Subject: Changeover switch for our distribution boards

We build low-voltage distribution boards for sites that have a mains supply and a standby supply. We need a hand-worked three-pole knife switch-disconnector that connects the load to supply I, to supply II or to neither, and can never join the two supplies. We expect to take 20,000 a year. It is a middle-priced product: buyers compare prices, but they also look at how it is made.

Ratings are 690 V, 50 Hz, 250 A in open air and 200 A in the closed cabinet, to IEC 60947-3, with 8 kA short-time. It must make and break its rated current. When off, each pole needs at least 15 mm of open air in total. Bare live metal needs 8 mm of air to earthed metal. We earth through an M8 lug.

It goes on our standard panel: four M6 screws on 160 x 50 mm, driven from the front. The bay is 200 mm wide and 180 mm high, and the door closes 170 mm from the panel. The busbars are 25 mm wide, each with one M10 bolt lying left to right, 12.5 mm from the bar's end, tightened to 25 N m. Load bars come in at the top, and two rows of supply bars at the bottom, 58 mm apart front to back. Phases are 44 mm apart. One fitter holds the switch up, so keep it under 3 kg.

The operator stands outside the side wall, usually the right one, sometimes the left. The wall's outer face is 125 to 134 mm from the switch's middle. It has a 30 mm hole, centred 78.5 mm from the panel, with three M5 screws on a 72 mm circle. The handle must come off without tools, show the true position and reach no more than 180 mm. Normal effort should stay under 120 N, and a 150 N push at the end of travel must do no harm. If someone lets go halfway, the contacts must not be left barely touching.

Our manufacturer has moulding, press, sheet-metal and machining shops, and buys castings, extrusions, sintered parts, springs, plating and standard hardware locally.

---

**What the board fixes**

The panel screws, busbars and side wall fix most of the outside. What remains is how to fit three changeover poles between them, and how to keep a slow or careless hand from damaging the contacts. At 250 A, a 25 x 3 mm copper bar carries 250 / 75 = 3.3 A/mm², so I use 3 mm copper for every terminal. For strength I take 180 N at the grip, a fifth over the brief. At 135 mm from the shaft that is 24 N m.

**One straight blade cannot join two supplies**

Two ordinary switches with an interlock would need six poles. At 44 mm each they take 264 mm, and the bay has 200 mm. So it is one switch with three positions.

A blade hinged on the load terminal has two joints in the current path, but only one of them opens. That single gap must give the whole 15 mm and hold the whole arc. I choose a pair of blades across a central rotor. Turned 45 degrees one way, the front tips grip the common terminal and the rear tips grip the rear supply. Turned the other way, they join the rear of the common terminal to the front supply. The blades are straight and must pass the off position, so the supplies never meet. Both joints open.

The terminals' entry edges lie 17.5 mm above and below the shaft. With the blades level, the two gaps are about 8.4 and 9.0 mm.

**Fitting the poles between the screws**

If the poles inside stood 44 mm apart like the busbars, the housing's end rims would reach 79.5 mm from the middle. The fixing screws are at 80 mm, so a driver from the front would hit the rims. I set the poles at 40 mm and joggle the outer terminals by 4 mm. The rims then end at 75.5 mm.

The housing is four slices, 88 mm square and 151 mm long, drawn together by two M5 studs. Each terminal stands 0.2 mm proud of its seat, so the studs clamp copper and not just plastic. BMC suits this: it resists heat and does not creep under the clamp as a thermoplastic would. Partitions are 3.5 mm thick. Unbroken glass-epoxy tubes insulate the studs, and moulded collars cover each seam.

**Contact pressure without a hard push**

Each blade is 3 mm copper with a 15 mm waist, so the pair offers 90 mm², or 2.8 A/mm². A bowed stainless leaf presses each blade, for about 40 N on each rib. Pips hold the open blades apart, so the terminal has to spread each one by only 0.3 mm, up a 12 degree bevel. The outer end of a rib enters first and leaves last; the inner end carries the current.

**If the hand lets go halfway**

A charged snap mechanism would make the switching speed independent of the operator, but it adds latches and strong springs to a middle-priced switch. I use a detent at each end of the rotor: a cam between two opposed sprung rollers, so the cam gets no side load. The roller's crest is at 34.5 degrees, just after the blades are fully spread at about 32. With the contacts greased, let go earlier and the rollers throw the blades back to off; let go later and they pull them home. In between the switch may rest, but with full contact force.

The detent springs are 2 mm wire, about 53 N/mm. They end 49 mm from the shaft, outside the housing's 44 mm half-width, so their guides run toward the corners. Two lugs on the cam meet shoulders in the end slice at I and II.

**The arc**

Each pole has a chute at front and rear, with eight notched steel plates between fibre cheeks. The blade's tip leaves the terminal's edge 40 mm from the shaft, inside the chute. Four plates stand above the off position and four below, to split the arc. Gas leaves at the top and bottom; a fibre wall closes the outer side.

**Through the cabinet wall**

Both ends of the rotor carry the same cross, so the drive fits left or right. A fluted 25 mm steel sleeve slides on it. Overlap is 16.2 mm with the wall's outer face at 134 mm, and 9 mm more at the nearest wall. A flange takes the handle's side load. The flutes at the rotor's end are unevenly spaced, and the handle's spline has a flat in place of one tooth, so each goes on one way only. A sprung ball holds the handle.

**Making 20,000 a year**

- Slices: compression moulded BMC, with draft along the shaft and no undercuts.
- Rotor sections and handle: injection moulded glass-filled PA6, cored to even walls. Four slides form each rotor cross.
- Terminals, blades, contact springs, brackets, forks, splitter plates, flange and disc: press tools. The current-carrying copper is silvered and the mild steel is zinc plated.
- Chute cheeks and walls: vulcanised fibre cut on steel-rule dies.
- Cams, rollers and hub: sintered, with straight walls and few levels.
- Sleeve and stud tubes: sawn from stock tube. The sleeve is then fluted in a press.
- Fasteners, dowel pins, shim ring and ball plunger: bought. Detent springs are coiled to order.

**Building the stack**

Assembly grows upward from the right bracket, with the rotor at off. The right slice takes its rotor end, cam, rollers and springs, and the bracket shuts them in. Studs and tubes follow. Each pole is then spring, blade, three terminals with their chutes slipped on, blade, spring, rotor section and slice. The left detent and earthed bracket close the stack, held down in a press until the nuts are on. The flange is trapped between hub and sleeve, the drive slides onto the rotor, and the handle goes on last.

**Check against the brief**

- Supplies never joined: met for the contacts. That the arc is out before a fast hand reaches the other supply is to be tested.
- Open air when off: met; 17.4 mm in total, above 16 mm with all play taken up.
- 8 mm of air to earth: met; the closest place, arc plate heads to earth nut, is over 9 mm. The earthed studs pass within 4 mm of the common terminals' copper, but behind solid insulation: the unbroken tubes and the collars.
- M8 earth lug: met; the bolt is on the left bracket and the studs bond the other.
- Panel, busbars and wall: met. The rotor spans 190 mm, the terminals 162 mm, and the chutes reach 150 mm from the panel.
- Mass: met; about 2.7 kg with terminal bolts.
- Handle: reach and removal met; 160 mm, removed by hand, one way on. It can't show the true position yet: the wall flange needs I, 0 and II marks, which the model lacks. Play in the couplings adds up to between 1 and 2 degrees each way.
- Effort: to be tested with grease, missed if the contacts run dry. I estimate about 90 N greased, but just over 120 N dry, which the longer handle below must also bring down.
- 150 N at the stop: to be tested. At 180 N I estimate 56 MPa in the handle's eye, which is loaded harder than the arm.
- Released halfway: to be tested with grease, missed without it. Above a friction of about 0.22 the hand must finish the stroke. Dry contacts could then stay barely touching and burn, so the cams and detent springs must be worked out for dry friction. The added effort needs a longer handle, up to 180 mm, which loads its eye harder; effort and eye must then be checked again.
- 25 N m on the lugs: to be tested. A lower terminal puts about 0.9 kN on a 7 mm BMC corner pillar.
- 250 A, 200 A enclosed, 8 kA, and making and breaking: to be tested. The common terminal narrows to about 58 mm² beside its stud hole, and the current favours one side. Breaking speed depends on the hand.
- 690 V to IEC 60947-3: not shown. Creepage along the housing has to be worked out and the insulation tested. With its contacts held shut, a disconnector must also withstand three times its normal opening effort without showing off. At 90 N that is 270 N, well over my 180 N, so the handle's eye, the couplings and the rotor must be worked out for it.
- Price: not costed.

Two service limits remain. The chutes come out only when the stack is opened, and removing the handle is the only form of locking. Anyone with a spare handle or pliers could close the switch on someone working on the load side, so the wall flange needs a padlock hasp that locks the handle onto the hub, and at off only.

**Unlocked at off, stuck halfway**

The model that follows has neither the flange's hasp and marks nor the new detents and longer handle. All of them hold up its release, since without them someone could be hurt.

design.py (build123d, millimetres) builds the pieces and their assembly, and ends with product, the parts list, where each made piece names the folder of its shop programs. Its other words: bodies: what moves as one, the first standing still; joins: how the copies of a body hold; joints: a tree, each at 0 in the pose drawn; holds_by: the pair that keeps a setting, or hand, or load; stops: copies that meet at the end of a range; followers: pushed along until they touch; springs: their two ends; order: each copy with the way it comes from, and how far; show: about six seconds of the product at work; stands: false if it is held, hung or bolted down; mounted: what a wall, door or bench holds; comes_out: pulls right out; yearly: how many are made in a year; spec: the ratings, loads, sizes and flows of such a product; tools: tool points with their payload. Part 1 of 2:

FILE: design.py
"""Three-pole changeover knife switch-disconnector, 250 A, 690 V, with an offset removable side handle.

Pieces that lie across the shaft have Z along it, X toward the switch's front and Y up; the shaft is at their origin.
"""
from functools import cache
from math import cos, radians, sin, tan

from build123d import *


POLE = 40  # pitch of the poles inside the housing
POLES = (-POLE, 0, POLE)
THROW = 45  # from 0 to I, and from 0 to II
DRAFT, BORE_DRAFT = 1, 0.6
PLAY, FIT, KEY_FIT = 0.15, 0.1, 0.05  # a side: loose, located, and keyed for good

# Terminals: 25 bar ends with one hole, for M10 cable lugs or busbars
BAR_W, BAR_T, BAR_HOLE, BAR_EDGE = 25, 3, 11, 12.5
TOP, BOTTOM, ROWS = 82, 80, 58  # tips above and below the shaft; spacing of the lower rows
JOGGLE, JOGGLE_AT, JOGGLE_ANGLE, JOGGLE_R = 4, 44.5, 30, 4.5
ENTRY = 17.5  # the level edge that enters between the blades; its outer end is the arcing horn, inside the chute
NOSE, BEVEL = 1.6, 12  # its thickness and lead-in
SHOULDER, SHOULDER_W = 41.5, 43  # of the common terminal, under the housing's top
HORN_BACK, NOTCH_END = 28, 43.5  # faces that bear on the housing's corners against the lug's torque
EAR, EAR_FROM, EAR_TO = 10, 31.5, 38.5  # of a lower terminal, which takes the other half of that couple

# Housing
CASE, CASE_IN, CASE_TOP_R, CASE_FOOT_R = 44, 40, 10, 3  # half its height and depth, outside and inside
CASE_END, RIM_END, RIM_BACK = 66.5, 75.5, 38  # the bracket's seat, and the rim round it
CHAMBER, RECESS = 12.8, 18.25  # floors of a pole's chamber and of the recess beside its chute, from the pole
WINDOW, RECESS_FLOOR, LEDGE = 55, 35, 3
ROOM, STUD_BOSS = 37, 9  # half a chamber's height and depth; half the width of the wall round a stud
PINCH = 0.2  # the terminals stand proud of their seats, so that the studs clamp them
STUD_AT, STUD_D, STUD_L = 33, 5, 165  # above and below the shaft, clear of a driver on the fixing screws
STUDS = [(0, STUD_AT), (0, -STUD_AT)]
TUBE_D, TUBE_WALL, TUBE_L = 8, 1.4, 111  # insulation round the studs
SPIGOT_D, SPIGOT_L = 12.3, 8  # collars round the tubes: they line the common terminal's hole and enter the next slice

# Brackets: slots for M6 on 160 x 50
PANEL, BRACKET_T, BRACKET_H, BRACKET_R = 78.5, 2, 80, 1.5
FEET, FIXING, SLOT_W, FOOT_R, FRONT_R = 172, (160, 50), 7, 4, 6
SHAFT_HOLE, STUD_HOLE = 26, 5.5
EARTH_HOLE, EARTH_AT, EARTH_L = 8.5, 66.5, 20  # earth bolt M8; its lug goes between the plain washers, outside the bracket

# Blades and their springs
BLADE_T, BLADE_L, BLADE_W, BLADE_TIP, WAIST, WAIST_L = 3, 84, 18.5, 10, 15, 27.4
PAD_AT, PAD_L, PAD_W, PAD_H = 34, 9, 3, 0.6  # embossed ribs: the outer end makes and breaks, the inner end carries
PIP_AT, PIP_D, PIP_H = 17, 4, 1.8  # keep the open blades apart
BLADE_IN = BAR_T / 2 + PAD_H
LEAF_T, LEAF_L, LEAF_TIP, LEAF_FLAT, LEAF_FOOT = 0.8, 58, 12, 4, 25
LEAF_RISE, LEAF_R, LEAF_FREE = 2.2, 8, 4.5  # bow as fitted, bend radius, and degrees of preload for 40 N a pad
LEAF_SEAT = BLADE_IN + BLADE_T + LEAF_RISE + LEAF_T

# Rotor
ROTOR_END = 95  # tip of the cross, at both ends
ROTOR_D, ROTOR_BORE, ROTOR_WEB = 34, 24.8, 2.4
ROTOR_SHOULDER, END_FLOAT = 12.5, 0.1  # from the outer pole; the contact springs take up the float
JAW_OUT, JAW_IN, TONGUE_ANGLE, TONGUE_L = 16.7, 12.5, 40, 4
JAW_GAP = 0.3  # between the sections, so that the studs cannot clamp the rotor
ROTOR_SEAT, BEARING_D, BEARING_L = ROTOR_D + 2 * PLAY, 43, 4.5  # the housing's bore and its boss
GATE_FLAT = 0.5  # on each journal: it keeps the gate's scar clear of the bore
CROSS_CORE, CROSS_HOLE = 8.6, 23.4  # its square hollow, and its hole in an end slice
GROOVE_AT, GROOVE_W, GROOVE_R = 5.5, 3, 9.5  # near the tip of the cross

# Detent: at each end of the rotor a cam between two opposed rollers
DETENT_AT, DETENT_DEEP, DETENT_END = 48, 10.5, 49  # direction, depth and half length of their guide
CAM_T, CAM_HUB, CAM_HUB_T, CAM_LUG, LUG_ANGLE = 6.6, 28, 10.2, 24, 12
# Corners (radius, angle, rounding) from the notch of 0. The crest lies past 32 degrees, where the blades are fully spread,
# so the rollers either throw the blades clear or pull them home
CAM_NOTCH, CAM_CREST = (14.2, 0, 1.5), (19.2, 34.5, 1)
CAM_TRACK = [(17.8, 10, 1), (18.7, 22, 15), CAM_CREST, (18.5, 44, 11), (16.2, 58, 3)]
CAM_ROOT = 15.5  # at the foot of the stop lugs
ROLLER, ROLLER_BORE = 8, 2.2
PIN_D, PIN_L, PIN_LEAD = 2, 10, 0.35  # dowel pin ISO 8734, shut in between slice and bracket
FORK_W, FORK_T, FORK_R, FORK_BACK, FORK_TIP, FORK_HOLE = 10, 1.5, 1, 6.3, 5, 2.1  # back and tip from the pin
COIL_D, COIL_WIRE, COIL_TURNS, COIL_FREE = 10, 2, 6, 24.5  # 100 N in the notch, 260 on the crest

# Arc chutes
CHUTE_W, CHUTE_H, CHUTE_OUT, CHEEK_T = 25, 69, 71.5, 1.5
CHEEK_IN, CHEEK_EAR = 32.5, 31.5  # laps the recess's floor and shuts the chamber; ears behind the housing's wall
FIBRE_PLAY = 0.2  # round the wall's tabs
WALL_T, WALL_SET, WALL_TAB, WALL_TABS = 3, 3, 10, (-20, 20)  # set back by the die's least web
PLATE_T, PLATE_IN, PLATE_OUT = 1.5, 37, 54
PLATE_NOTCH, NOTCH_KNEE, NOTCH_ROOT = 14, 43, 48  # round the blades' tips and the horns
PLATE_ANGLES = range(-21, 22, 6)
TABS = ((41, 50), (45.5,))  # on a plate's two edges, 8 clear of the earth nut; every other plate is turned over
TAB_W, TAB_HOLE, HEAD_W, HEAD_H = 2.6, 3.2, 4, 0.6  # the tabs and their staked heads
CHUTE_GAP = CHUTE_W - 2 * CHEEK_T

# Offset drive
WALL = 134.5  # inner face of the flange; the cabinet's wall may stand up to 10 nearer
SLEEVE_D, SLEEVE_T, SLEEVE_L = 25, 1.5, 60
LONG_FLUTE = (10, 19.7, (45, 130, -130, -45))  # radius, its centre's distance from the axis, and directions
SHORT_FLUTE = (7, 15.5, (0, 90, 180, 270))
FLUTE_LONG, FLUTE_SHORT = 21, 15
FLANGE_D, FLANGE_T, BOSS_D, BOSS_H, FLANGE_BORE = 87, 1.5, 29, 4, 22.1
DISC_D, DISC_T, FLANGE_PCD, FLANGE_HOLE = 85, 1, 72, 5.5
SHIM = (22, 30, 1)  # DIN 988; the sleeve is crimped on with 0.3 of end play
STEM_D, STEM_L, JOURNAL_L = 21.9, 18, 2.8  # the hub's stem: round and greased where it runs in the flange, then fluted
PEEN_AT, PEEN_HOLE, PEEN_R = 12.5, 4.2, 2.5  # two dimples, clear of the flange, lock the sleeve in a hole through the stem
COLLAR_D, COLLAR_T = 29, 2.4
SPLINE_ROOT, SPLINE_D, TOOTH_W, TOOTH_PITCH, BALL_FLAT = 18, 22, 3.5, 45, 6
PLUNGER_AT, PLUNGER_D, PLUNGER_L, BALL_D, BALL_OUT = 6, 5, 12, 3, 0.9  # holds the handle on
SLEEVE_END = WALL + BOSS_H - 0.2
HANDLE_AT = SLEEVE_END + JOURNAL_L + COLLAR_T

# Handle
REACH, LEAN, KNEE = 160, 15, 6  # its tip is parallel to the shaft, so that it leaves the mould
EYE_D, EYE_T, ARM_W, ARM_T, GRIP_W, GRIP_T = 29, 11, 24, 9.5, 34, 17
GUARD_AT, GUARD_T, GUARD_OUT = 79, 2.5, 1.2
HANDLE_WALL, HANDLE_HOLE, HANDLE_HOLES = 3, 5, (50, 104, 122)
LEAD_IN, LEAD_IN_L = 1, 1.8  # all round the socket's mouth, for the teeth and the ball


def polar(r, angle):
    return r * cos(radians(angle)), r * sin(radians(angle))


def mirrored(corners, sx=-1, sy=1):
    """Half an outline, closed by its mirror image."""
    return corners + [(sx * x, sy * y, r) for x, y, r in reversed(corners)]


def outline(corners):
    """A face through corners (x, y, radius)."""
    with BuildSketch() as sketch:
        with BuildLine():
            Polyline([c[:2] for c in corners], close=True)
        make_face()
        for x, y, r in corners:
            if r:
                fillet(sketch.vertices().sort_by_distance((x, y, 0))[0], r)
    return sketch.sketch


def circles(d, centres=((0, 0),)):
    with BuildSketch() as sketch:
        with Locations(*centres):
            Circle(d / 2)
    return sketch.sketch


def drafted(sketch, z0, z1, angle=DRAFT):
    """The sketch at z0, drawn to z1 and narrowing on its way."""
    with BuildPart() as prism:
        with BuildSketch(Plane.XY.offset(z0)):
            add(sketch)
        extrude(amount=z1 - z0)
        sides = [face for face in prism.faces() if abs(face.normal_at().Z) < 0.5]
        solids = [solid.draft([f for f in sides if f in solid.faces()], Plane((0, 0, z0), z_dir=(0, 0, z1 - z0)), angle) for solid in prism.solids()]
    return Part(solids)


def strip(plane, middle, radius, thickness, width):
    """Sheet bent along a middle line, with this inside radius."""
    with BuildPart() as sheet:
        with BuildSketch(plane):
            with BuildLine():
                FilletPolyline(middle, radius=radius + thickness / 2)
                offset(amount=thickness / 2, side=Side.BOTH)
            make_face()
        extrude(amount=width / 2, both=True)
    return sheet.part


# ---------------------------------------------------------------- current path

ROW_IN, ROW_OUT = (ROWS - BAR_W) / 2, (ROWS + BAR_W) / 2
COMMON = mirrored([(ROW_OUT, ENTRY, 2), (ROW_OUT, HORN_BACK, 1.5), (ROOM - 2, HORN_BACK, 1.5), (SHOULDER_W / 2, SHOULDER, 3), (BAR_W / 2, SHOULDER, 2), (BAR_W / 2, TOP, 1.5)])
LOWER = [(ROW_IN, -BOTTOM, 1.5), (ROW_OUT, -BOTTOM, 1.5),
         *[(x, -y, 1.5) for x, y in ((ROW_OUT, NOTCH_END), (ROOM, NOTCH_END), (ROOM, HORN_BACK), (ROW_OUT, HORN_BACK))],
         (ROW_OUT, -ENTRY, 2), (ROW_IN, -ENTRY, 3),
         *[(x, -y, 1.5) for x, y in ((ROW_IN, EAR_FROM), (EAR, EAR_FROM), (EAR, EAR_TO), (ROW_IN, EAR_TO))]]
COMMON_HOLES = [(0, TOP - BAR_EDGE, BAR_HOLE), (0, STUD_AT, SPIGOT_D + 2 * FIT)]
LOWER_HOLES = [(ROWS / 2, BAR_EDGE - BOTTOM, BAR_HOLE)]
COMMON_EDGE, LOWER_EDGE = ((-ROW_OUT, ENTRY), (ROW_OUT, ENTRY)), ((ROW_OUT, -ENTRY), (ROW_IN, -ENTRY))
JOGGLE_FROM = JOGGLE_AT + (JOGGLE_R + BAR_T / 2) * tan(radians(JOGGLE_ANGLE / 2))


def terminal(corners, holes, up, joggle):
    knee = JOGGLE_FROM + JOGGLE / tan(radians(JOGGLE_ANGLE))
    with BuildPart() as bar:
        with BuildSketch():
            add(outline(corners))
            for x, y, d in holes:
                with Locations((x, y)):
                    Circle(d / 2, mode=Mode.SUBTRACT)
        extrude(amount=BAR_T / 2 + abs(joggle), both=True)
        if joggle:
            middle = [(0, 0), (up * JOGGLE_FROM, 0), (up * knee, joggle), (up * 2 * TOP, joggle)]
            add(strip(Plane.YZ, middle, JOGGLE_R, BAR_T, 2 * CASE), mode=Mode.INTERSECT)
        with BuildSketch(Plane.YZ):
            Polygon((up * ENTRY, NOSE / 2), (up * (ENTRY + BAR_T / tan(radians(BEVEL))), NOSE / 2 + BAR_T), (up * ENTRY, NOSE / 2 + BAR_T), align=None)
            mirror(about=Plane.XZ)
        extrude(amount=CASE, both=True, mode=Mode.SUBTRACT)
    return bar.part


def make_common_terminal():
    return terminal(COMMON, COMMON_HOLES, 1, 0)


def make_joggled_common_terminal():
    return terminal(COMMON, COMMON_HOLES, 1, JOGGLE)


def make_lower_terminal():
    return terminal(LOWER, LOWER_HOLES, -1, 0)


def make_right_hand_terminal():
    return terminal(LOWER, LOWER_HOLES, -1, JOGGLE)


def make_left_hand_terminal():
    return terminal(LOWER, LOWER_HOLES, -1, -JOGGLE)


def waisted(length, tip, tip_r):
    """Outline of a blade or its spring: the waist lies between the rotor's jaws."""
    quarter = [(WAIST_L / 2, -WAIST / 2, 0.5), (WAIST_L / 2, -BLADE_W / 2, 0.8), (length / 2, -tip / 2, tip_r)]
    return mirrored(mirrored(quarter, 1, -1))


BLADE, LEAF = waisted(BLADE_L, BLADE_TIP, 3), waisted(LEAF_L, LEAF_TIP, 2)


def make_blade():
    with BuildPart() as blade:
        with BuildSketch():
            add(outline(BLADE))
        extrude(amount=BLADE_T)
        with BuildPart(mode=Mode.PRIVATE) as pad:
            with BuildSketch():
                SlotOverall(PAD_L + 2 * PAD_H, PAD_W + 2 * PAD_H)
            extrude(amount=-PAD_H, taper=45)
            fillet(pad.edges().group_by(Axis.Z)[0], 1)
        for z, mode in ((0, Mode.ADD), (BLADE_T, Mode.SUBTRACT)):  # each form has its pit on the back
            with Locations((-PAD_AT, 0, z), (PAD_AT, 0, z)):
                add(pad.part, mode=mode)
            with Locations((-PIP_AT, 0, z - PIP_H / 2), (PIP_AT, 0, z - PIP_H / 2)):
                Cylinder(PIP_D / 2, PIP_H, mode=mode)
    return blade.part


def make_contact_spring():
    low, high = LEAF_T / 2, LEAF_T / 2 + LEAF_RISE
    with BuildPart() as leaf:
        with BuildSketch():
            add(outline(LEAF))
        extrude(amount=LEAF_RISE + LEAF_T + 1, both=True)
        middle = [(-LEAF_L, low), (-LEAF_FOOT, low), (-LEAF_FLAT, high), (LEAF_FLAT, high), (LEAF_FOOT, low), (LEAF_L, low)]
        add(strip(Plane.XZ, middle, LEAF_R, LEAF_T, 2 * BLADE_W), mode=Mode.INTERSECT)
    return leaf.part


# ---------------------------------------------------------------- rotor and detent

def cross(grow=0, d=SLEEVE_D - 2 * SLEEVE_T, flute=LONG_FLUTE):
    """The inside of the fluted sleeve: the section of the rotor's ends, the cams' holes and the hub's stem.
    The rotor's rear arm is the widest, so sleeve and cams go on one way only and the handle shows the true position."""
    radius, centre, turns = flute
    with BuildSketch() as section:
        Circle(d / 2 + grow)
        with Locations([polar(centre, turn) for turn in turns]):
            Circle(radius + SLEEVE_T - grow, mode=Mode.SUBTRACT)
        fillet(section.vertices(), 0.8)
    return section.sketch


@cache
def jaws():
    """Two jaws from the spring's seat down to the pole; the tongue of one enters the groove of the next section's."""
    with BuildSketch() as arcs:
        Circle(JAW_OUT)
        Circle(JAW_IN, mode=Mode.SUBTRACT)
        Rectangle(WAIST_L - 0.4, ROTOR_D, mode=Mode.INTERSECT)
        Rectangle(ROTOR_D, WAIST + 2 * FIT, mode=Mode.SUBTRACT)
    x, y = polar(ROTOR_D, 90 - TONGUE_ANGLE / 2)  # radial flanks, which do not spread the groove
    beside_tongue = [(0, 0, 0)] + mirrored([(x, -y, 0), (y, -y, 0), (y, y, 0)])
    wider = (KEY_FIT + TONGUE_L * tan(radians(DRAFT))) / sin(radians(TONGUE_ANGLE / 2))
    groove = [(0, -wider, 0)] + mirrored([(x, y - wider, 0)])
    with BuildPart() as pair:
        add(drafted(arcs.sketch, LEAF_SEAT, -TONGUE_L, BORE_DRAFT))
        add(drafted(outline(beside_tongue), -TONGUE_L, JAW_GAP / 2), mode=Mode.SUBTRACT)
        add(drafted(outline(groove), 0, TONGUE_L + JAW_GAP), mode=Mode.SUBTRACT)
        flanks = pair.edges().filter_by(GeomType.LINE).filter_by(lambda e: abs(e.center().X) < JAW_IN / 2)
        fillet([e for e in flanks if abs(e.center().Z - (TONGUE_L + JAW_GAP if e.center().Y > 0 else JAW_GAP / 2)) < 0.01], 0.4)  # their roots
    return pair.part


def journal():
    """The section that runs in the housing; its flat lies along the blades, where the hand puts no load."""
    with BuildSketch() as section:
        Circle(ROTOR_D / 2)
        split(bisect_by=Plane.YZ.offset(ROTOR_D / 2 - GATE_FLAT), keep=Keep.BOTTOM)
    return section.sketch


def rotor_cores(z, deep):
    """Two hollows behind the spring's seat; the rib between them carries the spring."""
    with BuildSketch() as cores:
        Circle(ROTOR_BORE / 2)
        Rectangle(ROTOR_WEB, ROTOR_D, mode=Mode.SUBTRACT)
        fillet(cores.vertices().filter_by(lambda v: abs(v.Y) > 1), 1)
    return [core.fillet(0.6, core.edges().group_by(Axis.Z)[-1]) for core in drafted(cores.sketch, z, z + deep).solids()]


def make_rotor_middle():
    seat = POLE / 2 - LEAF_SEAT
    with BuildPart() as rotor:
        add(drafted(journal(), 0, -seat))
        add(rotor_cores(-seat, seat - ROTOR_WEB / 2), mode=Mode.SUBTRACT)
        add(Pos(0, 0, -POLE / 2) * jaws())
        add(rotor.part.rotate(Axis.X, 180))
    return rotor.part


ROTOR_TIP = ROTOR_END - POLE


def make_rotor_end():
    with BuildSketch() as core:
        RectangleRounded(CROSS_CORE, CROSS_CORE, 1.5, rotation=45)
    with BuildPart() as rotor:
        add(drafted(journal(), ROTOR_SHOULDER, LEAF_SEAT))
        add(rotor_cores(LEAF_SEAT, 2), mode=Mode.SUBTRACT)
        add(jaws())
        with BuildSketch(Plane.XY.offset(ROTOR_SHOULDER)):
            add(cross(-FIT))
        extrude(amount=ROTOR_TIP - ROTOR_SHOULDER)  # formed by slides, so it needs no taper
        chamfer(rotor.edges().group_by(Axis.Z)[-1], 0.6)
        add(drafted(core.sketch, ROTOR_TIP, ROTOR_SHOULDER, BORE_DRAFT), mode=Mode.SUBTRACT)
        roots = rotor.edges().filter_by_position(Axis.Z, ROTOR_SHOULDER - 0.01, ROTOR_SHOULDER + 0.01)
        fillet([edge for edge in roots if edge.distance_to((0, 0, ROTOR_SHOULDER)) < CROSS_HOLE / 2], 0.6)
        with Locations((0, 0, ROTOR_TIP - GROOVE_AT + GROOVE_W / 2)), PolarLocations(GROOVE_R + ROTOR_D / 2, 4):
            Box(ROTOR_D, ROTOR_D / 2, GROOVE_W, mode=Mode.SUBTRACT)
    return rotor.part


@cache
def cam_outline():
    """A notch toward each roller, and two stop lugs between them."""
    quarter = [*CAM_TRACK, (CAM_ROOT, 90 - LUG_ANGLE, 1.5), (CAM_LUG, 90 - LUG_ANGLE, 1)]
    half = [CAM_NOTCH] + mirrored([(*polar(r, angle), corner) for r, angle, corner in quarter])
    return outline(half + [(-x, -y, r) for x, y, r in half]).rotate(Axis.Z, DETENT_AT)


def roller_at(turn):
    """How far from the shaft a roller stands, with the rotor turned so far from 0."""
    r = CAM_LUG
    while abs(gap := cam_outline().wire().distance_to((*polar(r, DETENT_AT - turn), 0)) - ROLLER / 2) > 0.002:
        r -= gap
    return round(r, 2)


ROLLER_AT = roller_at(THROW)
COIL_L = DETENT_END - ROLLER_AT - FORK_BACK


def make_cam():
    with BuildPart() as cam:
        with BuildSketch():
            add(cam_outline())
        extrude(amount=CAM_T / 2, both=True)
        Cylinder(CAM_HUB / 2, CAM_HUB_T)
        fillet(cam.edges(Select.NEW), 0.5)
        with BuildSketch():
            add(cross(KEY_FIT - FIT))
        extrude(amount=CAM_HUB_T, both=True, mode=Mode.SUBTRACT)
    return cam.part


def make_roller():
    return ring(ROLLER_BORE, ROLLER, CAM_T)


def make_roller_fork():
    """The spring bears on its back, at Z = 0; its legs reach past the roller, and straddle the cam even on the crest."""
    side, tip = (FORK_W - FORK_T) / 2, FORK_BACK + FORK_TIP
    with BuildPart() as fork:
        add(strip(Plane.YZ, [(-side, 2 * tip), (-side, FORK_T / 2), (side, FORK_T / 2), (side, 2 * tip)], FORK_R, FORK_T, FORK_W))
        split(bisect_by=Plane.XY.offset(tip), keep=Keep.BOTTOM)
        fillet(fork.edges().filter_by(Axis.Y).group_by(Axis.Z)[-1], FORK_T)
        with Locations((0, 0, FORK_BACK)):
            Cylinder(FORK_HOLE / 2, 2 * FORK_W, rotation=(90, 0, 0), mode=Mode.SUBTRACT)
    return fork.part


def ring(bore, outside, length):
    with BuildPart() as part:
        with BuildSketch():
            Circle(outside / 2)
            Circle(bore / 2, mode=Mode.SUBTRACT)
        extrude(amount=length)
    return part.part


def make_detent_spring():
    return ring(COIL_D - 2 * COIL_WIRE, COIL_D, COIL_L)


# ---------------------------------------------------------------- housing

CASE_OUTLINE = mirrored([(CASE, -CASE, CASE_FOOT_R), (CASE, CASE, CASE_TOP_R)])
SEAM = BAR_T / 2  # a seam lies on the left face of each terminal


@cache
def chamber(cored):
    """The room that a slice leaves on one side of a pole: blade chamber, two chute windows and, if cored, a deeper floor."""
    window, boss = WINDOW / 2, STUD_AT - STUD_BOSS
    below = [(STUD_BOSS - 2, -boss, 3), (ROW_IN - 0.5, 3 - EAR_FROM, 2), (ROW_IN - 0.5, -ROOM, 1)]  # round the lower stud and the terminals' ears
    above = [(STUD_BOSS, ROOM, 1.5), (STUD_BOSS, boss, 8)]  # round the upper stud
    mouth = [(ROOM, -window, 0), (CASE + 2, -window, 0), (CASE + 2, window, 0), (ROOM, window, 0)]
    ledge = [(RECESS_FLOOR - LEDGE, -ROOM, 2), (RECESS_FLOOR - LEDGE, ROOM, 2)]
    recess = drafted(outline([(RECESS_FLOOR, -window, 0), *mouth[1:3], (RECESS_FLOOR, window, 0)]), -SEAM, RECESS)
    recess = recess.fillet(2, [recess.edges().group_by(Axis.Z)[-1].sort_by(Axis.Y)[-1]])
    with BuildPart() as room:
        add(drafted(outline(mirrored(below + [(ROOM, -ROOM, 2), *mouth, (ROOM, ROOM, 4)] + above)), -SEAM, CHAMBER))
        add([recess, recess.mirror(Plane.YZ)])
        if cored:
            add(drafted(outline(mirrored(below + ledge + above)), -SEAM, RECESS))
    return room.part


def terminal_pockets(z):
    """The seats of a pole's three terminals, from the seam at z."""
    with BuildPart() as pockets:
        with BuildSketch(Plane.XY.offset(z)):
            add(outline(LOWER))
            mirror(about=Plane.YZ)
            add(outline(COMMON))
            offset(amount=FIT)
        extrude(amount=BAR_T)
    return pockets.part


def slice_body(z0, z1):
    """The outside of a slice, drafted both ways from its parting at z = 0."""
    return drafted(outline(CASE_OUTLINE), 0, z0) + drafted(outline(CASE_OUTLINE), 0, z1)


def spigots(z, play=0):
    """Collars that stand down through the terminals of the seam at z; with play, their sockets."""
    return drafted(circles(SPIGOT_D + 2 * play, STUDS), z + BAR_T, z + BAR_T - SPIGOT_L - 3 * play)


def stud_holes(waist, below=TUBE_D + 2 * PLAY, above=TUBE_D + 2 * PLAY):
    return [drafted(circles(d, STUDS), waist, end, -BORE_DRAFT) for d, end in ((below, -POLE), (above, POLE))]


def make_middle_slice():
    left, right = -POLE / 2 - SEAM, POLE / 2 - SEAM
    room = Pos(0, 0, -POLE / 2) * chamber(True)
    with BuildPart() as case:
        add(slice_body(left + PINCH, right))
        add([room, room.mirror(Plane.XY)], mode=Mode.SUBTRACT)
        add([drafted(circles(BEARING_D), 0, 4), drafted(circles(BEARING_D), 0, -4)])  # the rotor's bearing
        add([drafted(circles(ROTOR_SEAT), 0, end, -DRAFT) for end in (-5, 5)], mode=Mode.SUBTRACT)
        add([terminal_pockets(left), spigots(right, FIT)], mode=Mode.SUBTRACT)
        add(spigots(left))
        add(stud_holes(0), mode=Mode.SUBTRACT)
    return case.part


END_SEAT = CASE_END - POLE - RECESS  # an end slice parts at the floor of its recesses
END_FLOOR = END_SEAT - DETENT_DEEP


def end_slice(seam):
    """An end slice with its chamber below and its detent above; seam: where it ends, from its pole."""
    rim, guide, sweep = BRACKET_H / 2 + 0.3, FORK_W + 2 * FIT, THROW + LUG_ANGLE
    seat = mirrored([(CASE_IN + 0.3, rim, FRONT_R), (-RIM_BACK, rim, 0), (-RIM_BACK, CASE + 2, 0), (-CASE - 2, CASE + 2, 0)], 1, -1)
    with BuildSketch() as detent:
        Polygon((0, 0), polar(POLE, 90 - sweep), (0, POLE), polar(POLE, 90 + sweep), align=None)  # its ends stop a lug
        mirror(about=Plane.XZ)
        Circle(CAM_LUG + 0.5, mode=Mode.INTERSECT)
        Circle(CAM_CREST[0] + 0.5)
        Rectangle(2 * DETENT_END, guide)
        offset(amount=DETENT_DEEP * tan(radians(DRAFT)), kind=Kind.INTERSECTION)
    with BuildSketch() as cores:  # lighten the wall under the bracket
        with Locations((-21, 32), (21, -32)):
            RectangleRounded(20, 10, 3)
    with BuildPart() as case:
        add(slice_body(seam - RECESS, RIM_END - POLE - RECESS))
        add(Pos(0, 0, -RECESS) * chamber(False), mode=Mode.SUBTRACT)
        add(drafted(outline(seat), RIM_END - POLE - RECESS, END_SEAT, BORE_DRAFT), mode=Mode.SUBTRACT)
        add([drafted(s, END_SEAT, END_FLOOR) for s in (detent.sketch.rotate(Axis.Z, DETENT_AT), cores.sketch)], mode=Mode.SUBTRACT)
        add(drafted(circles(BEARING_D), CHAMBER - RECESS, CHAMBER - RECESS - BEARING_L))  # the rotor's bearing
        add(drafted(circles(ROTOR_SEAT), ROTOR_SHOULDER + END_FLOAT - RECESS, -RECESS, -BORE_DRAFT), mode=Mode.SUBTRACT)
        Cylinder(CROSS_HOLE / 2, POLE, mode=Mode.SUBTRACT)
    return case.part


def end_holes():
    """The tubes end here, and the wall is solid under the nuts."""
    return stud_holes(END_FLOOR, above=STUD_HOLE)


def make_right_end_slice():
    with BuildPart() as case:
        add(end_slice(PINCH - SEAM))
        add(terminal_pockets(-SEAM - RECESS), mode=Mode.SUBTRACT)
        add(spigots(-SEAM - RECESS))
        add(end_holes(), mode=Mode.SUBTRACT)
    return case.part


def make_left_end_slice():
    with BuildPart() as case:
        add(end_slice(SEAM))
        add(end_holes(), mode=Mode.SUBTRACT)
        mirror(about=Plane.XY, mode=Mode.REPLACE)
        add(spigots(RECESS - SEAM, FIT), mode=Mode.SUBTRACT)
    return case.part


def make_stud_tube():
    return ring(TUBE_D - 2 * TUBE_WALL, TUBE_D, TUBE_L)


FOOT, FOOT_SLOT = FEET / 2 - CASE_END, FIXING[0] / 2 - CASE_END
BRACKET_HOLES = [(0, 0, SHAFT_HOLE), (-EARTH_AT, 0, EARTH_HOLE), *[(x, y, STUD_HOLE) for x, y in STUDS]]


def make_bracket():
    back = BRACKET_T / 2 - PANEL
    with BuildPart() as bracket:
        with BuildSketch():
            add(outline(mirrored([(-PANEL - 1, -BRACKET_H / 2, 0), (CASE_IN, -BRACKET_H / 2, FRONT_R)], 1, -1)))
            for x, y, d in BRACKET_HOLES:
                with Locations((x, y)):
                    Circle(d / 2, mode=Mode.SUBTRACT)
        extrude(amount=FOOT)
        add(strip(Plane.XZ, [(CASE, BRACKET_T / 2), (back, BRACKET_T / 2), (back, 2 * FOOT)], BRACKET_R, BRACKET_T, 2 * BRACKET_H), mode=Mode.INTERSECT)
        fillet(bracket.edges().filter_by(Axis.X).group_by(Axis.Z)[-1], FOOT_R)
        with BuildSketch(Plane.YZ.offset(-PANEL)):
            with Locations([(side * FIXING[1] / 2, FOOT) for side in (-1, 1)]):
                SlotCenterToCenter(2 * (FOOT - FOOT_SLOT), SLOT_W, rotation=90)
        extrude(amount=BRACKET_T, mode=Mode.SUBTRACT)
    return bracket.part


# ---------------------------------------------------------------- arc chute

CHEEK = mirrored([(CHUTE_OUT, CHUTE_H / 2, 0.5), (CASE + PLAY, CHUTE_H / 2, 0.5), (CASE + PLAY, WINDOW / 2 - 0.5, 0), (ROOM - 0.5, WINDOW / 2 - 0.5, 0),
                  (ROOM - 0.5, CHEEK_EAR, 0.5), (CHEEK_IN, CHEEK_EAR, 0.5)], 1, -1)
CHEEK_HOLES = [(*polar(r, a), TAB_HOLE) for n, a in enumerate(PLATE_ANGLES) for r in TABS[n % 2]]
WALL_AT = CHUTE_OUT - WALL_SET - WALL_T / 2 - FIBRE_PLAY
CHEEK_SLOTS = [[(WALL_AT + u * (WALL_T / 2 + FIBRE_PLAY), at + v * (WALL_TAB / 2 + FIBRE_PLAY), 0) for u, v in ((1, -1), (1, 1), (-1, 1), (-1, -1))] for at in WALL_TABS]


def tabbed(places, width, gap, out):
    """Corners along an edge at x = gap, with tabs that stand out to x = out."""
    return [(x, at + side * width / 2, 0) for at in places for x, side in ((gap, -1), (out, -1), (out, 1), (gap, 1))]


CHUTE_WALL = mirrored([(CHUTE_GAP / 2, -CHUTE_H / 2, 0), *tabbed(WALL_TABS, WALL_TAB, CHUTE_GAP / 2, CHUTE_W / 2), (CHUTE_GAP / 2, CHUTE_H / 2, 0)])


def plate_outline(proud):
    """A splitter plate, Y outward from the shaft, with tabs that stand proud of the cheeks."""
    side = CHUTE_GAP / 2
    right, left = ([(PLATE_NOTCH / 2, NOTCH_KNEE, 2), (PLATE_NOTCH / 2, PLATE_IN, 1), (side, PLATE_IN, 1), *tabbed(tabs, TAB_W, side, CHUTE_W / 2 + proud), (side, PLATE_OUT, 1)]
                   for tabs in TABS)
    return [(0, NOTCH_ROOT, 1.5), *right, *[(-x, y, r) for x, y, r in reversed(left)]]


def flat(corners, thickness, holes=(), windows=()):
    with BuildPart() as sheet:
        with BuildSketch():
            add(outline(corners))
            for x, y, d in holes:
                with Locations((x, y)):
                    Circle(d / 2, mode=Mode.SUBTRACT)
            for window in windows:
                add(outline(window), mode=Mode.SUBTRACT)
        extrude(amount=thickness / 2, both=True)
    return sheet.part


def make_chute_cheek():
    return flat(CHEEK, CHEEK_T, CHEEK_HOLES, CHEEK_SLOTS)


def make_chute_wall():
    return flat(CHUTE_WALL, WALL_T)


def make_splitter_plate():
    with BuildPart() as plate:
        add(flat(plate_outline(0), PLATE_T))
        with Locations([(side * (CHUTE_W + HEAD_H) / 2, r) for side, tabs in zip((1, -1), TABS) for r in tabs]):
            Box(HEAD_H, HEAD_W, PLATE_T)  # the tabs, staked
    return plate.part


# ---------------------------------------------------------------- offset drive

def flutes(wall):
    """Four dents at the rotor's end of the sleeve, and four between them at the hub's; wall: how far under the skin."""
    with BuildPart() as dents:
        for start, length, (radius, centre, turns) in ((0, FLUTE_LONG, LONG_FLUTE), (SLEEVE_L, FLUTE_SHORT, SHORT_FLUTE)):
            with BuildPart(mode=Mode.PRIVATE) as dent:
                with BuildSketch(Plane.XZ):
                    SlotCenterToCenter(2 * length, 2 * (radius + wall), rotation=90)
                    split(bisect_by=Plane.YZ)
                revolve(axis=Axis.Z)
            add([Rot(0, 0, turn) * Pos(centre, 0, start) * dent.part for turn in turns])
    return dents.part


def make_sleeve():
    bottom = (Align.CENTER, Align.CENTER, Align.MIN)
    with BuildPart() as inside:
        Cylinder(SLEEVE_D / 2 - SLEEVE_T, SLEEVE_L, rotation=(0, 0, 22.5), align=bottom)
        add(flutes(SLEEVE_T), mode=Mode.SUBTRACT)
    with BuildPart() as sleeve:
        Cylinder(SLEEVE_D / 2, SLEEVE_L, rotation=(0, 0, 22.5), align=bottom)
        add(flutes(0), mode=Mode.SUBTRACT)
        skin = sleeve.faces().sort_by(SortBy.AREA)[-1]
        fillet([e for e in skin.edges() if e.bounding_box().size.Z > 1 and e.length < SLEEVE_L - 1], SLEEVE_T)
        add(inside.part, mode=Mode.SUBTRACT)
        with Locations((0, 0, SLEEVE_L + JOURNAL_L - PEEN_AT)), PolarLocations(SHORT_FLUTE[1] - SHORT_FLUTE[0] + 0.1, 2):
            Sphere(PEEN_R, arc_size1=-90, arc_size2=-15, rotation=(0, 90, 0), align=None)
            Sphere(PEEN_R - SLEEVE_T, mode=Mode.SUBTRACT)
    return sleeve.part


def spline(play=0):
    """Seven teeth; the ball's flat takes the place of the eighth, so the handle goes on one way only."""
    root, ahead = SPLINE_ROOT / 2 + play, (Align.MIN, Align.CENTER)
    with BuildSketch() as section:
        Circle(root)
        for angle in range(TOOTH_PITCH - 180, 180, TOOTH_PITCH):
            Rectangle(SPLINE_D / 2 + play, TOOTH_W + 2 * play, rotation=angle, align=ahead)
        Rectangle(root, BALL_FLAT + 2 * play, rotation=180, align=ahead)
        fillet(section.vertices().filter_by(lambda v: Vector(v).length > SPLINE_D / 2), 0.6 + play)
    return section.sketch


def make_hub():
    """Z = 0 is the collar's face under the handle."""
    with BuildPart() as hub:
        with BuildSketch():
            add(spline())
        extrude(amount=EYE_T)
        with BuildSketch():
            Circle(COLLAR_D / 2)
        extrude(amount=-COLLAR_T)
        with BuildSketch(Plane.XY.offset(-COLLAR_T)):
            Circle(STEM_D / 2)
        extrude(amount=-JOURNAL_L)
        with BuildSketch(Plane.XY.offset(-COLLAR_T)):
            add(cross(0, STEM_D, SHORT_FLUTE))
        extrude(amount=-STEM_L)
        for z, d in ((PLUNGER_AT, PLUNGER_D), (-COLLAR_T - PEEN_AT, PEEN_HOLE)):  # tapped M5, and plain
            with Locations((0, 0, z)):
                Cylinder(d / 2, COLLAR_D, rotation=(0, 90, 0), mode=Mode.SUBTRACT)
    return hub.part


FLANGE_HOLES = [(*polar(FLANGE_PCD / 2, a), FLANGE_HOLE) for a in (30, 150, 270)]


def disc(d, thickness, bore):
    with BuildPart() as part:
        add(ring(bore, d, thickness))
        with Locations([hole[:2] for hole in FLANGE_HOLES]):
            Hole(FLANGE_HOLE / 2)
    return part.part


def make_backing_disc():
    return disc(DISC_D, DISC_T, SHAFT_HOLE)


def make_wall_flange():
    with BuildPart() as flange:
        add(disc(FLANGE_D, FLANGE_T, FLANGE_BORE))
        for z, mode in ((FLANGE_T, Mode.ADD), (0, Mode.SUBTRACT)):  # embossed boss
            with Locations((0, 0, z + BOSS_H / 2)):
                Cone(BOSS_D / 2 + BOSS_H, BOSS_D / 2, BOSS_H, mode=mode)
        Hole(FLANGE_BORE / 2)
    return flange.part


ARM = Plane((KNEE, 0, EYE_T / 2), x_dir=(cos(radians(LEAN)), 0, sin(radians(LEAN))), z_dir=(-sin(radians(LEAN)), 0, cos(radians(LEAN))))


def along(radius):
    """The place on the leaning arm that lies at this radius from the shaft."""
    return (radius - KNEE) / cos(radians(LEAN))


def make_handle():
    guard, tip, wall = along(GUARD_AT), along(REACH - 2), HANDLE_WALL
    arm, grip, proud = ARM_W / 2, GRIP_W / 2, GUARD_OUT
    plan = [(tip, 0, 60)] + mirrored([(tip - 2, grip, 5), (guard, arm, 0), (0, arm, 0)], 1, -1)
    side = mirrored([(-wall, ARM_T / 2, 0), (guard, ARM_T / 2, 0), (tip + wall, GRIP_T / 2, 0)], 1, -1)
    band = mirrored([(guard - GUARD_T / 2, arm + proud, 0.8), (guard + GUARD_T / 2, arm + proud, 0.8)], 1, -1)
    arm_recess = mirrored([(along(SPLINE_D / 2 + 2.5), arm - wall, 1.5), (guard - GUARD_T / 2 - 0.5, arm - wall, 4)], 1, -1)
    grip_recess = mirrored([(guard + GUARD_T / 2 + 0.5, arm - wall, 4), (tip - 2 - wall, grip - wall - 0.5, 3)], 1, -1)
    with BuildSketch() as eye:
        Circle(EYE_D / 2)
        add(outline(mirrored([(0, EYE_D / 2, 0), (KNEE, EYE_D / 2, 1)], 1, -1)))
    with BuildPart() as handle:
        for way in (1, -1):
            extrude(ARM * outline(plan), GRIP_T, dir=(0, 0, way), taper=DRAFT)
        extrude(ARM.location * Rot(90, 0, 0) * outline(side), GRIP_W, both=True, mode=Mode.INTERSECT)
        for way in (1, -1):
            extrude(ARM * outline(band), ARM_T / 2 + proud, dir=(0, 0, way), taper=DRAFT)
            add(drafted(eye.sketch, EYE_T / 2, EYE_T / 2 * (1 + way)))
            for recess in (arm_recess, grip_recess):
                floor = Pos(0, 0, way * wall / 2) * (ARM * outline(recess))
                hollow = extrude(floor, GRIP_T, dir=(0, 0, way), taper=-DRAFT, mode=Mode.PRIVATE).solid()
                add(hollow.fillet(0.8, hollow.faces().sort_by_distance(floor.center())[0].edges()), mode=Mode.SUBTRACT)
        with Locations([(r, 0) for r in HANDLE_HOLES]):
            Cylinder(HANDLE_HOLE / 2, REACH, mode=Mode.SUBTRACT)
        with BuildSketch():
            add(spline(FIT))
        extrude(amount=2 * EYE_T, mode=Mode.SUBTRACT)
        loft([spline(FIT + LEAD_IN), Pos(0, 0, LEAD_IN_L) * spline(FIT)], ruled=True, mode=Mode.SUBTRACT)
        x, z = polar(BALL_D / 2, 225)
        x, z = x + BALL_D / 2 - BALL_OUT - SPLINE_ROOT / 2, z + PLUNGER_AT
        with BuildSketch(Plane.XZ):  # the ball rests on this ramp
            Polygon((x + 1, z - 1), (x + 1, 2 * EYE_T), (x - 1, 2 * EYE_T), (x - 1, z + 1), align=None)
        extrude(amount=BALL_D / 2 + 0.5, both=True, mode=Mode.SUBTRACT)
    return handle.part


# ---------------------------------------------------------------- bought parts

def hexagon(flats, height):
    with BuildPart() as prism:
        with BuildSketch():
            RegularPolygon(flats / 2, 6, major_radius=False)
        extrude(amount=height)
        with BuildSketch(Plane.XZ):
            Polygon((0, 0), (flats / 2, 0), (0.6 * flats, 0.06 * flats), (0.6 * flats, height - 0.06 * flats), (flats / 2, height), (0, height), align=None)
        revolve(axis=Axis.Z, mode=Mode.INTERSECT)
    return prism.part


def make_nut(d, flats, height):
    with BuildPart() as nut:
        add(hexagon(flats, height))
        Hole(d / 2)
    return nut.part


def make_rod(d, length):
    with BuildPart() as rod:
        Cylinder(d / 2, length, align=(Align.CENTER, Align.CENTER, Align.MAX))
        chamfer(rod.edges().sort_by(Axis.Z)[0], 0.6)
    return rod.part


def make_earth_bolt():
    return hexagon(13, 5.3) + make_rod(8, EARTH_L)


def make_spring_washer(bore, outside, thickness):
    with BuildPart() as washer:
        add(ring(bore, outside, thickness))
        with Locations(Location((outside / 2, 0, thickness / 2), (30, 0, 0))):
            Box(outside / 2, 0.4, 4 * thickness, mode=Mode.SUBTRACT)
    return washer.part


def make_roller_pin():
    bottom = (Align.CENTER, Align.CENTER, Align.MIN)
    with BuildPart() as pin:
        with Locations((0, 0, PIN_LEAD)):
            Cylinder(PIN_D / 2, PIN_L - PIN_LEAD, align=bottom)
        fillet(pin.edges().sort_by(Axis.Z)[-1], 0.08 * PIN_D)
        Cone(PIN_D / 2 - PIN_LEAD * tan(radians(15)), PIN_D / 2, PIN_LEAD, align=bottom)
    return pin.part


def make_toothed_washer():
    with BuildPart() as washer:
        add(ring(8.4, 15, 0.8))
        with PolarLocations(7.5, 14):
            Box(3.6, 0.4, 2, mode=Mode.SUBTRACT)
    return washer.part


def make_plunger_body():
    with BuildPart() as body:
        Cylinder(PLUNGER_D / 2, PLUNGER_L, align=(Align.CENTER, Align.CENTER, Align.MAX))
        chamfer(body.edges().filter_by(GeomType.CIRCLE), 0.4)
        Cylinder(BALL_D / 2 - 0.04, 1, mode=Mode.SUBTRACT)  # rolled in, keeps the ball
        with Locations((0, 0, -0.18 - 0.3 * PLUNGER_L)):
            Cylinder(BALL_D / 2 + 0.05, 0.6 * PLUNGER_L, mode=Mode.SUBTRACT)
        with Locations((0, 0, -PLUNGER_L)):
            Box(2 * PLUNGER_D, 0.8, 2, mode=Mode.SUBTRACT)
    return body.part


def make_plunger_ball():
    with BuildPart() as ball:
        with Locations((0, 0, BALL_OUT - BALL_D / 2)):
            Sphere(BALL_D / 2)
    return ball.part


# ---------------------------------------------------------------- assembly

def at(x, turn=0):
    """A piece's place on the shaft."""
    return Pos(x, 0, BOTTOM) * Plane.YZ.location * Rot(0, 0, turn)


def point(x, radius=0, angle=0):
    y, z = polar(radius, angle)
    return [x, y, BOTTOM + z]

OVER, ROUND = Rot(180, 0, 0), Rot(0, 180, 0)  # end for end, about the front and about the vertical
ENDS = ((-1, OVER), (1, Location()))
DETENT_X = CASE_END - DETENT_DEEP / 2
DETENTS = [(side * DETENT_X, DETENT_AT + turn) for side in (-1, 1) for turn in (0, 180)]
NUT_X = CASE_END + BRACKET_T

if __name__ == "__main__":
    middle_slice, bracket, rotor_middle, rotor_end = make_middle_slice(), make_bracket(), make_rotor_middle(), make_rotor_end()
    joggled, lower, right_hand, left_hand = make_joggled_common_terminal(), make_lower_terminal(), make_right_hand_terminal(), make_left_hand_terminal()
    blade, leaf, cheek, wall, plate = make_blade(), make_contact_spring(), make_chute_cheek(), make_chute_wall(), make_splitter_plate()
    cam, roller, fork, pin, coil = make_cam(), make_roller(), make_roller_fork(), make_roller_pin(), make_detent_spring()
    tube, earth_washer = make_stud_tube(), ring(8.4, 16, 1.6)
    stud, stud_washer, lock_washer, stud_nut = make_rod(STUD_D, STUD_L), ring(5.3, 10, 1), make_spring_washer(5.3, 9.2, 1.2), make_nut(STUD_D, 8, 4.7)
    chutes = [at(x, turn) for x in POLES for turn in (0, 180)]
    packs = [at(x, THROW) * way for x in POLES for _, way in ENDS]
    nuts = [at(side * NUT_X) * Pos(place) * way for side, way in ENDS for place in STUDS]
    axles = [at(x, turn) * Pos(ROLLER_AT, 0) for x, turn in DETENTS]
    earth = at(-NUT_X) * Pos(-EARTH_AT, 0)
    plunger = at(HANDLE_AT, THROW) * Pos(-SPLINE_ROOT / 2, 0, PLUNGER_AT) * Rot(0, -90, 0)
    assembly = Compound(children=[
        at(-POLE - RECESS) * make_left_end_slice(),  # Left end slice-1
        *[at(side * POLE / 2) * middle_slice for side in (-1, 1)],  # Middle slice
        at(POLE + RECESS) * make_right_end_slice(),  # Right end slice-1
        *[at(side * CASE_END) * way * bracket for side, way in ENDS],  # Bracket
        *[at(-TUBE_L / 2) * Pos(place) * tube for place in STUDS],  # Stud tube
        *[at(STUD_L / 2) * Pos(place) * stud for place in STUDS],  # Tie stud
        *[place * stud_washer for place in nuts],  # Stud washer
        *[place * Pos(0, 0, 1) * lock_washer for place in nuts],  # Stud lock washer
        *[place * Pos(0, 0, 2.2) * stud_nut for place in nuts],  # Stud nut
        *[earth * OVER * Pos(0, 0, z) * earth_washer for z in (0, 1.6)],  # Earth washer
        earth * OVER * Pos(0, 0, 3.2) * make_spring_washer(8.4, 14.8, 2),  # Spring washer-1
        earth * OVER * Pos(0, 0, 5.2) * make_earth_bolt(),  # Earth bolt-1
        earth * Pos(0, 0, BRACKET_T) * make_toothed_washer(),  # Toothed washer-1
        earth * Pos(0, 0, BRACKET_T + 0.8) * make_nut(8, 13, 6.8),  # Earth nut-1
        at(0) * make_common_terminal(),  # Common terminal-1
        *[place * joggled for place in (at(-POLE) * ROUND, at(POLE))],  # Joggled common terminal
        *[place * lower for place in (at(0), at(0) * ROUND)],  # Lower terminal
        *[place * right_hand for place in (at(-POLE) * ROUND, at(POLE))],  # Right-hand terminal
        *[place * left_hand for place in (at(-POLE), at(POLE) * ROUND)],  # Left-hand terminal
        *[place * way * Pos(0, 0, (CHUTE_W - CHEEK_T) / 2) * cheek for place in chutes for _, way in ENDS],  # Chute cheek
        *[place * Pos(WALL_AT, 0) * Rot(0, 90, 0) * wall for place in chutes],  # Chute wall
        *[place * Rot(0, 0, a - 90) * Rot(0, 180 * n - 90, 0) * plate for place in chutes for n, a in enumerate(PLATE_ANGLES)],  # Splitter plate
        *[at(side * POLE, THROW) * way * rotor_end for side, way in ENDS],  # Rotor end
        *[at(side * POLE / 2, THROW) * rotor_middle for side in (-1, 1)],  # Rotor middle
        *[place * Pos(0, 0, BLADE_IN) * blade for place in packs],  # Blade
        *[place * Pos(0, 0, BLADE_IN + BLADE_T) * leaf for place in packs],  # Contact spring
        *[at(side * DETENT_X, THROW) * cam for side in (-1, 1)],  # Detent cam
        *[place * Pos(0, 0, -CAM_T / 2) * roller for place in axles],  # Roller
        *[place * Pos(0, 0, -PIN_L / 2) * pin for place in axles],  # Roller pin
        *[place * Pos(FORK_BACK, 0) * Rot(0, -90, 90) * fork for place in axles],  # Roller fork
        *[at(x, turn) * Pos(DETENT_END, 0) * Rot(0, -90, 0) * coil for x, turn in DETENTS],  # Detent spring
        at(SLEEVE_END - SLEEVE_L, THROW) * make_sleeve(),  # Sleeve-1
        at(WALL - DISC_T) * make_backing_disc(),  # Backing disc-1
        at(WALL) * make_wall_flange(),  # Wall flange-1
        at(HANDLE_AT - COLLAR_T - SHIM[2]) * ring(*SHIM),  # Thrust washer-1
        at(HANDLE_AT, THROW) * make_hub(),  # Hub-1
        plunger * make_plunger_body(),  # Plunger body-1
        plunger * make_plunger_ball(),  # Plunger ball-1
        at(HANDLE_AT, THROW) * make_handle(),  # Handle-1
    ])


def copies(name, first, last=None):
    return [f"{name}-{n}" for n in range(first, (last or first) + 1)]


def made(name, material, finish, **more):
    return {name: {"folder": name.lower().replace(" ", "_").replace("-", "_"), "material": material, "finish": finish, **more}}


def put(names, way, travel=100):
    return {"put": names, "from": way, "travel": travel}


LEFT, RIGHT, FRONT, BACK = [-1, 0, 0], [1, 0, 0], [0, 1, 0], [0, -1, 0]
PLATES = len(PLATE_ANGLES)
BALL_IN = [0, *polar(1, THROW)]
PLUNGER = "ball plunger M5 x 12, slot, steel, 6 to 12 N"
COMMONS = ["Joggled common terminal-1", "Common terminal-1", "Joggled common terminal-2"]
LOWERS = [["Left-hand terminal-1", "Right-hand terminal-1"], copies("Lower terminal", 1, 2), ["Right-hand terminal-2", "Left-hand terminal-2"]]
ROTORS = ["Rotor end-1", "Rotor middle-1", "Rotor middle-2", "Rotor end-2"]
SLICES = ["Left end slice-1", "Middle slice-1", "Middle slice-2", "Right end slice-1"]


def chute_steps(n, way):
    steps = [{"put": [f"Chute cheek-{2 * n - 1}"]}, put([f"Chute wall-{n}", *copies("Splitter plate", PLATES * (n - 1) + 1, PLATES * n)], RIGHT), put([f"Chute cheek-{2 * n}"], RIGHT)]
    return [{"group": f"chute {n}", "steps": steps}, put([f"@chute {n}"], way)]


def pole_steps(n):
    """The chutes are slipped over the horns, and go down with the terminals as these enter their open seats."""
    contacts = [{"put": [COMMONS[n - 1], *LOWERS[n - 1]]}, *chute_steps(2 * n - 1, FRONT), *chute_steps(2 * n, BACK)]
    return [put([f"Contact spring-{2 * n}"], LEFT), put([f"Blade-{2 * n}"], LEFT), {"group": f"pole {n}", "steps": contacts}, put([f"@pole {n}"], LEFT, STUD_L),
            put([f"Blade-{2 * n - 1}"], LEFT), put([f"Contact spring-{2 * n - 1}"], LEFT), put([ROTORS[n - 1]], LEFT), put([SLICES[n - 1]], LEFT, STUD_L)]


def follower_steps(n, way):
    """Fork and roller drop into the spring's place and slide in over the cam."""
    steps = [{"put": [f"Roller fork-{n}"]}, put([f"Roller-{n}"], [0, *polar(-1, DETENTS[n - 1][1])]), put([f"Roller pin-{n}"], RIGHT)]
    path = [[0, *polar(ROLLER, DETENTS[n - 1][1])], [100 * v for v in way]]
    return [{"group": f"follower {n}", "steps": steps}, {"put": [f"@follower {n}"], "path": path}, put([f"Detent spring-{n}"], way)]


def detent_steps(n, way):
    return [put([f"Detent cam-{n}"], way), *follower_steps(2 * n - 1, way), *follower_steps(2 * n, way)]


def nut_steps(n, way):
    return [put(copies(name, n, n + 1), way) for name in ("Stud washer", "Stud lock washer", "Stud nut")]


BEIGE, BLACK, COPPER, STEEL, POLYAMIDE = "#e9c08c plastic", "#18181a plastic", "copper ETP", "steel DC01", "PA6-GF30 V0"
product = {
    "name": "Three-pole changeover knife switch-disconnector, 250 A",
    "yearly": 20000,
    "pieces": {
        **made("Left end slice", "BMC", BEIGE), **made("Middle slice", "BMC", BEIGE), **made("Right end slice", "BMC", BEIGE),
        **made("Bracket", STEEL, "zinc steel"), **made("Stud tube", "filament-wound GRP", "#c9c58a plastic"),
        **made("Common terminal", COPPER, "silver"), **made("Joggled common terminal", COPPER, "silver"), **made("Lower terminal", COPPER, "silver"),
        **made("Right-hand terminal", COPPER, "silver"), **made("Left-hand terminal", COPPER, "silver"),
        **made("Blade", COPPER, "silver"), **made("Contact spring", "stainless spring steel 301", "stainless steel", flexible=True),
        **made("Chute cheek", "vulcanised fibre", BLACK), **made("Chute wall", "vulcanised fibre", BLACK), **made("Splitter plate", STEEL, "zinc steel", set=True),
        **made("Rotor end", POLYAMIDE, "white plastic"), **made("Rotor middle", POLYAMIDE, "white plastic"),
        **made("Detent cam", "sintered steel", "blackened steel"), **made("Detent spring", "spring steel", "spring steel"),
        **made("Roller", "sintered steel", "blackened steel"), **made("Roller fork", STEEL, "zinc steel"),
        **made("Sleeve", "mild steel S235", "zinc steel", set=True), **made("Backing disc", STEEL, "zinc steel"), **made("Wall flange", STEEL, "zinc steel"),
        **made("Hub", "sintered steel", "zinc steel"), **made("Handle", "PA6-GF30", "#303032 plastic"),
        "Tie stud": {"bought": f"ROD M5x{STUD_L}"}, "Stud washer": {"bought": "ISO7089 M5"}, "Stud nut": {"bought": "ISO4032 M5"},
        "Earth bolt": {"bought": f"ISO4017 M8x{EARTH_L}"}, "Earth washer": {"bought": "ISO7089 M8"}, "Earth nut": {"bought": "ISO4032 M8"},
        "Stud lock washer": {"bought": "spring lock washer M5, DIN 127 B, 5.1 x 9.2 x 1.2", "material": "zinc steel", "finish": "zinc steel", "grams": 0.36},
        "Spring washer": {"bought": "spring lock washer M8, DIN 127 B, 8.1 x 14.8 x 2", "material": "zinc steel", "finish": "zinc steel", "grams": 1.6},
        "Toothed washer": {"bought": "serrated lock washer M8, DIN 6798 A, 8.4 x 15 x 0.8", "material": "zinc steel", "finish": "zinc steel", "grams": 0.7},
        "Roller pin": {"bought": "hardened dowel pin 2 m6 x 10, steel, ISO 8734", "material": "hardened steel, 60 HRC", "finish": "ground steel", "grams": 0.25},
        "Thrust washer": {"bought": "shim ring 22 x 30 x 1, steel, DIN 988", "material": "zinc steel", "finish": "zinc steel", "grams": 2.6},
        "Plunger body": {"bought": PLUNGER, "material": "mild steel", "finish": "blackened steel", "grams": 1.4,
                         "threads": [{"male": True, "d": PLUNGER_D, "pitch": 0.8, "from": [0, 0, -PLUNGER_L], "to": [0, 0, 0]}]},
        "Plunger ball": {"bought": PLUNGER, "material": "hardened steel", "finish": "hardened steel", "grams": 0.11},
    },
    "bodies": {
        "frame": SLICES,
        # The sleeve slides on the rotor, the thrust washer turns freely, and the keyed couplings have up to 1 degree of play each way
        "rotor": [*ROTORS, *copies("Blade", 1, 6), *copies("Contact spring", 1, 6), *copies("Detent cam", 1, 2), "Sleeve-1", "Hub-1", "Thrust washer-1", "Plunger body-1"],
        **{f"follower {n}": [f"Roller fork-{n}", f"Roller pin-{n}"] for n in range(1, 5)}, **{f"roller {n}": [f"Roller-{n}"] for n in range(1, 5)},
        "ball": ["Plunger ball-1"], "handle": ["Handle-1"],
    },
    "joins": [["Sleeve-1", "Hub-1", "crimp"],
              ["Plunger body-1", "Hub-1", "glue"],  # screwed in with thread lock
              *[[f"Splitter plate-{n + 1}", f"Chute cheek-{n // PLATES * 2 + k}", "stake"] for n in range(6 * PLATES) for k in (1, 2)]],
    "joints": [
        # Both detents hold the throw, and the blades' friction with them; contacts, jaws, cams, roller pins and journals run greased
        {"name": "throw", "type": "hinge", "on": "frame", "moves": "rotor", "at": point(0), "axis": RIGHT, "range": [-2 * THROW, 0], "holds_by": ["Roller-3", "Detent cam-2"]},
        *[{"name": f"detent {n}", "type": "slide", "on": "frame", "moves": f"follower {n}", "at": point(x, ROLLER_AT, turn), "axis": [0, *polar(1, turn)],
           "range": [roller_at(0) - ROLLER_AT, roller_at(CAM_CREST[1]) - ROLLER_AT + FIT]} for n, (x, turn) in enumerate(DETENTS, 1)],
        *[{"name": f"roller {n}", "type": "hinge", "on": f"follower {n}", "moves": f"roller {n}", "at": point(x, ROLLER_AT, turn), "axis": RIGHT}
          for n, (x, turn) in enumerate(DETENTS, 1)],
        {"name": "ball", "type": "slide", "on": "rotor", "moves": "ball", "at": point(HANDLE_AT + PLUNGER_AT, -SPLINE_ROOT / 2, THROW), "axis": BALL_IN, "range": [0, BALL_OUT]},
        {"name": "pull off", "type": "slide", "on": "rotor", "moves": "handle", "at": point(HANDLE_AT), "axis": RIGHT, "range": [0, 2 * EYE_T],
         "comes_out": True, "holds_by": ["Plunger ball-1", "Handle-1"]},
    ],
    # The cam at the handle's end meets its stop first; with the drive moved over, that is the left one
    "stops": [{"joint": "throw", "at": angle, "between": ["Detent cam-2", "Right end slice-1"]} for angle in (0, -2 * THROW)]
    + [{"joint": "pull off", "at": 0, "between": ["Handle-1", "Hub-1"]}],
    "followers": [*[{"joint": f"detent {n}", "between": [f"Roller-{n}", f"Detent cam-{(n + 1) // 2}"], "toward": -1} for n in range(1, 5)],
                  {"joint": "ball", "between": ["Plunger ball-1", "Handle-1"], "toward": -1}],
    "springs": [{"copy": f"Detent spring-{n}", "from": ["frame", point(x, DETENT_END, turn)], "to": [f"follower {n}", point(x, DETENT_END - COIL_L, turn)]}
                for n, (x, turn) in enumerate(DETENTS, 1)],
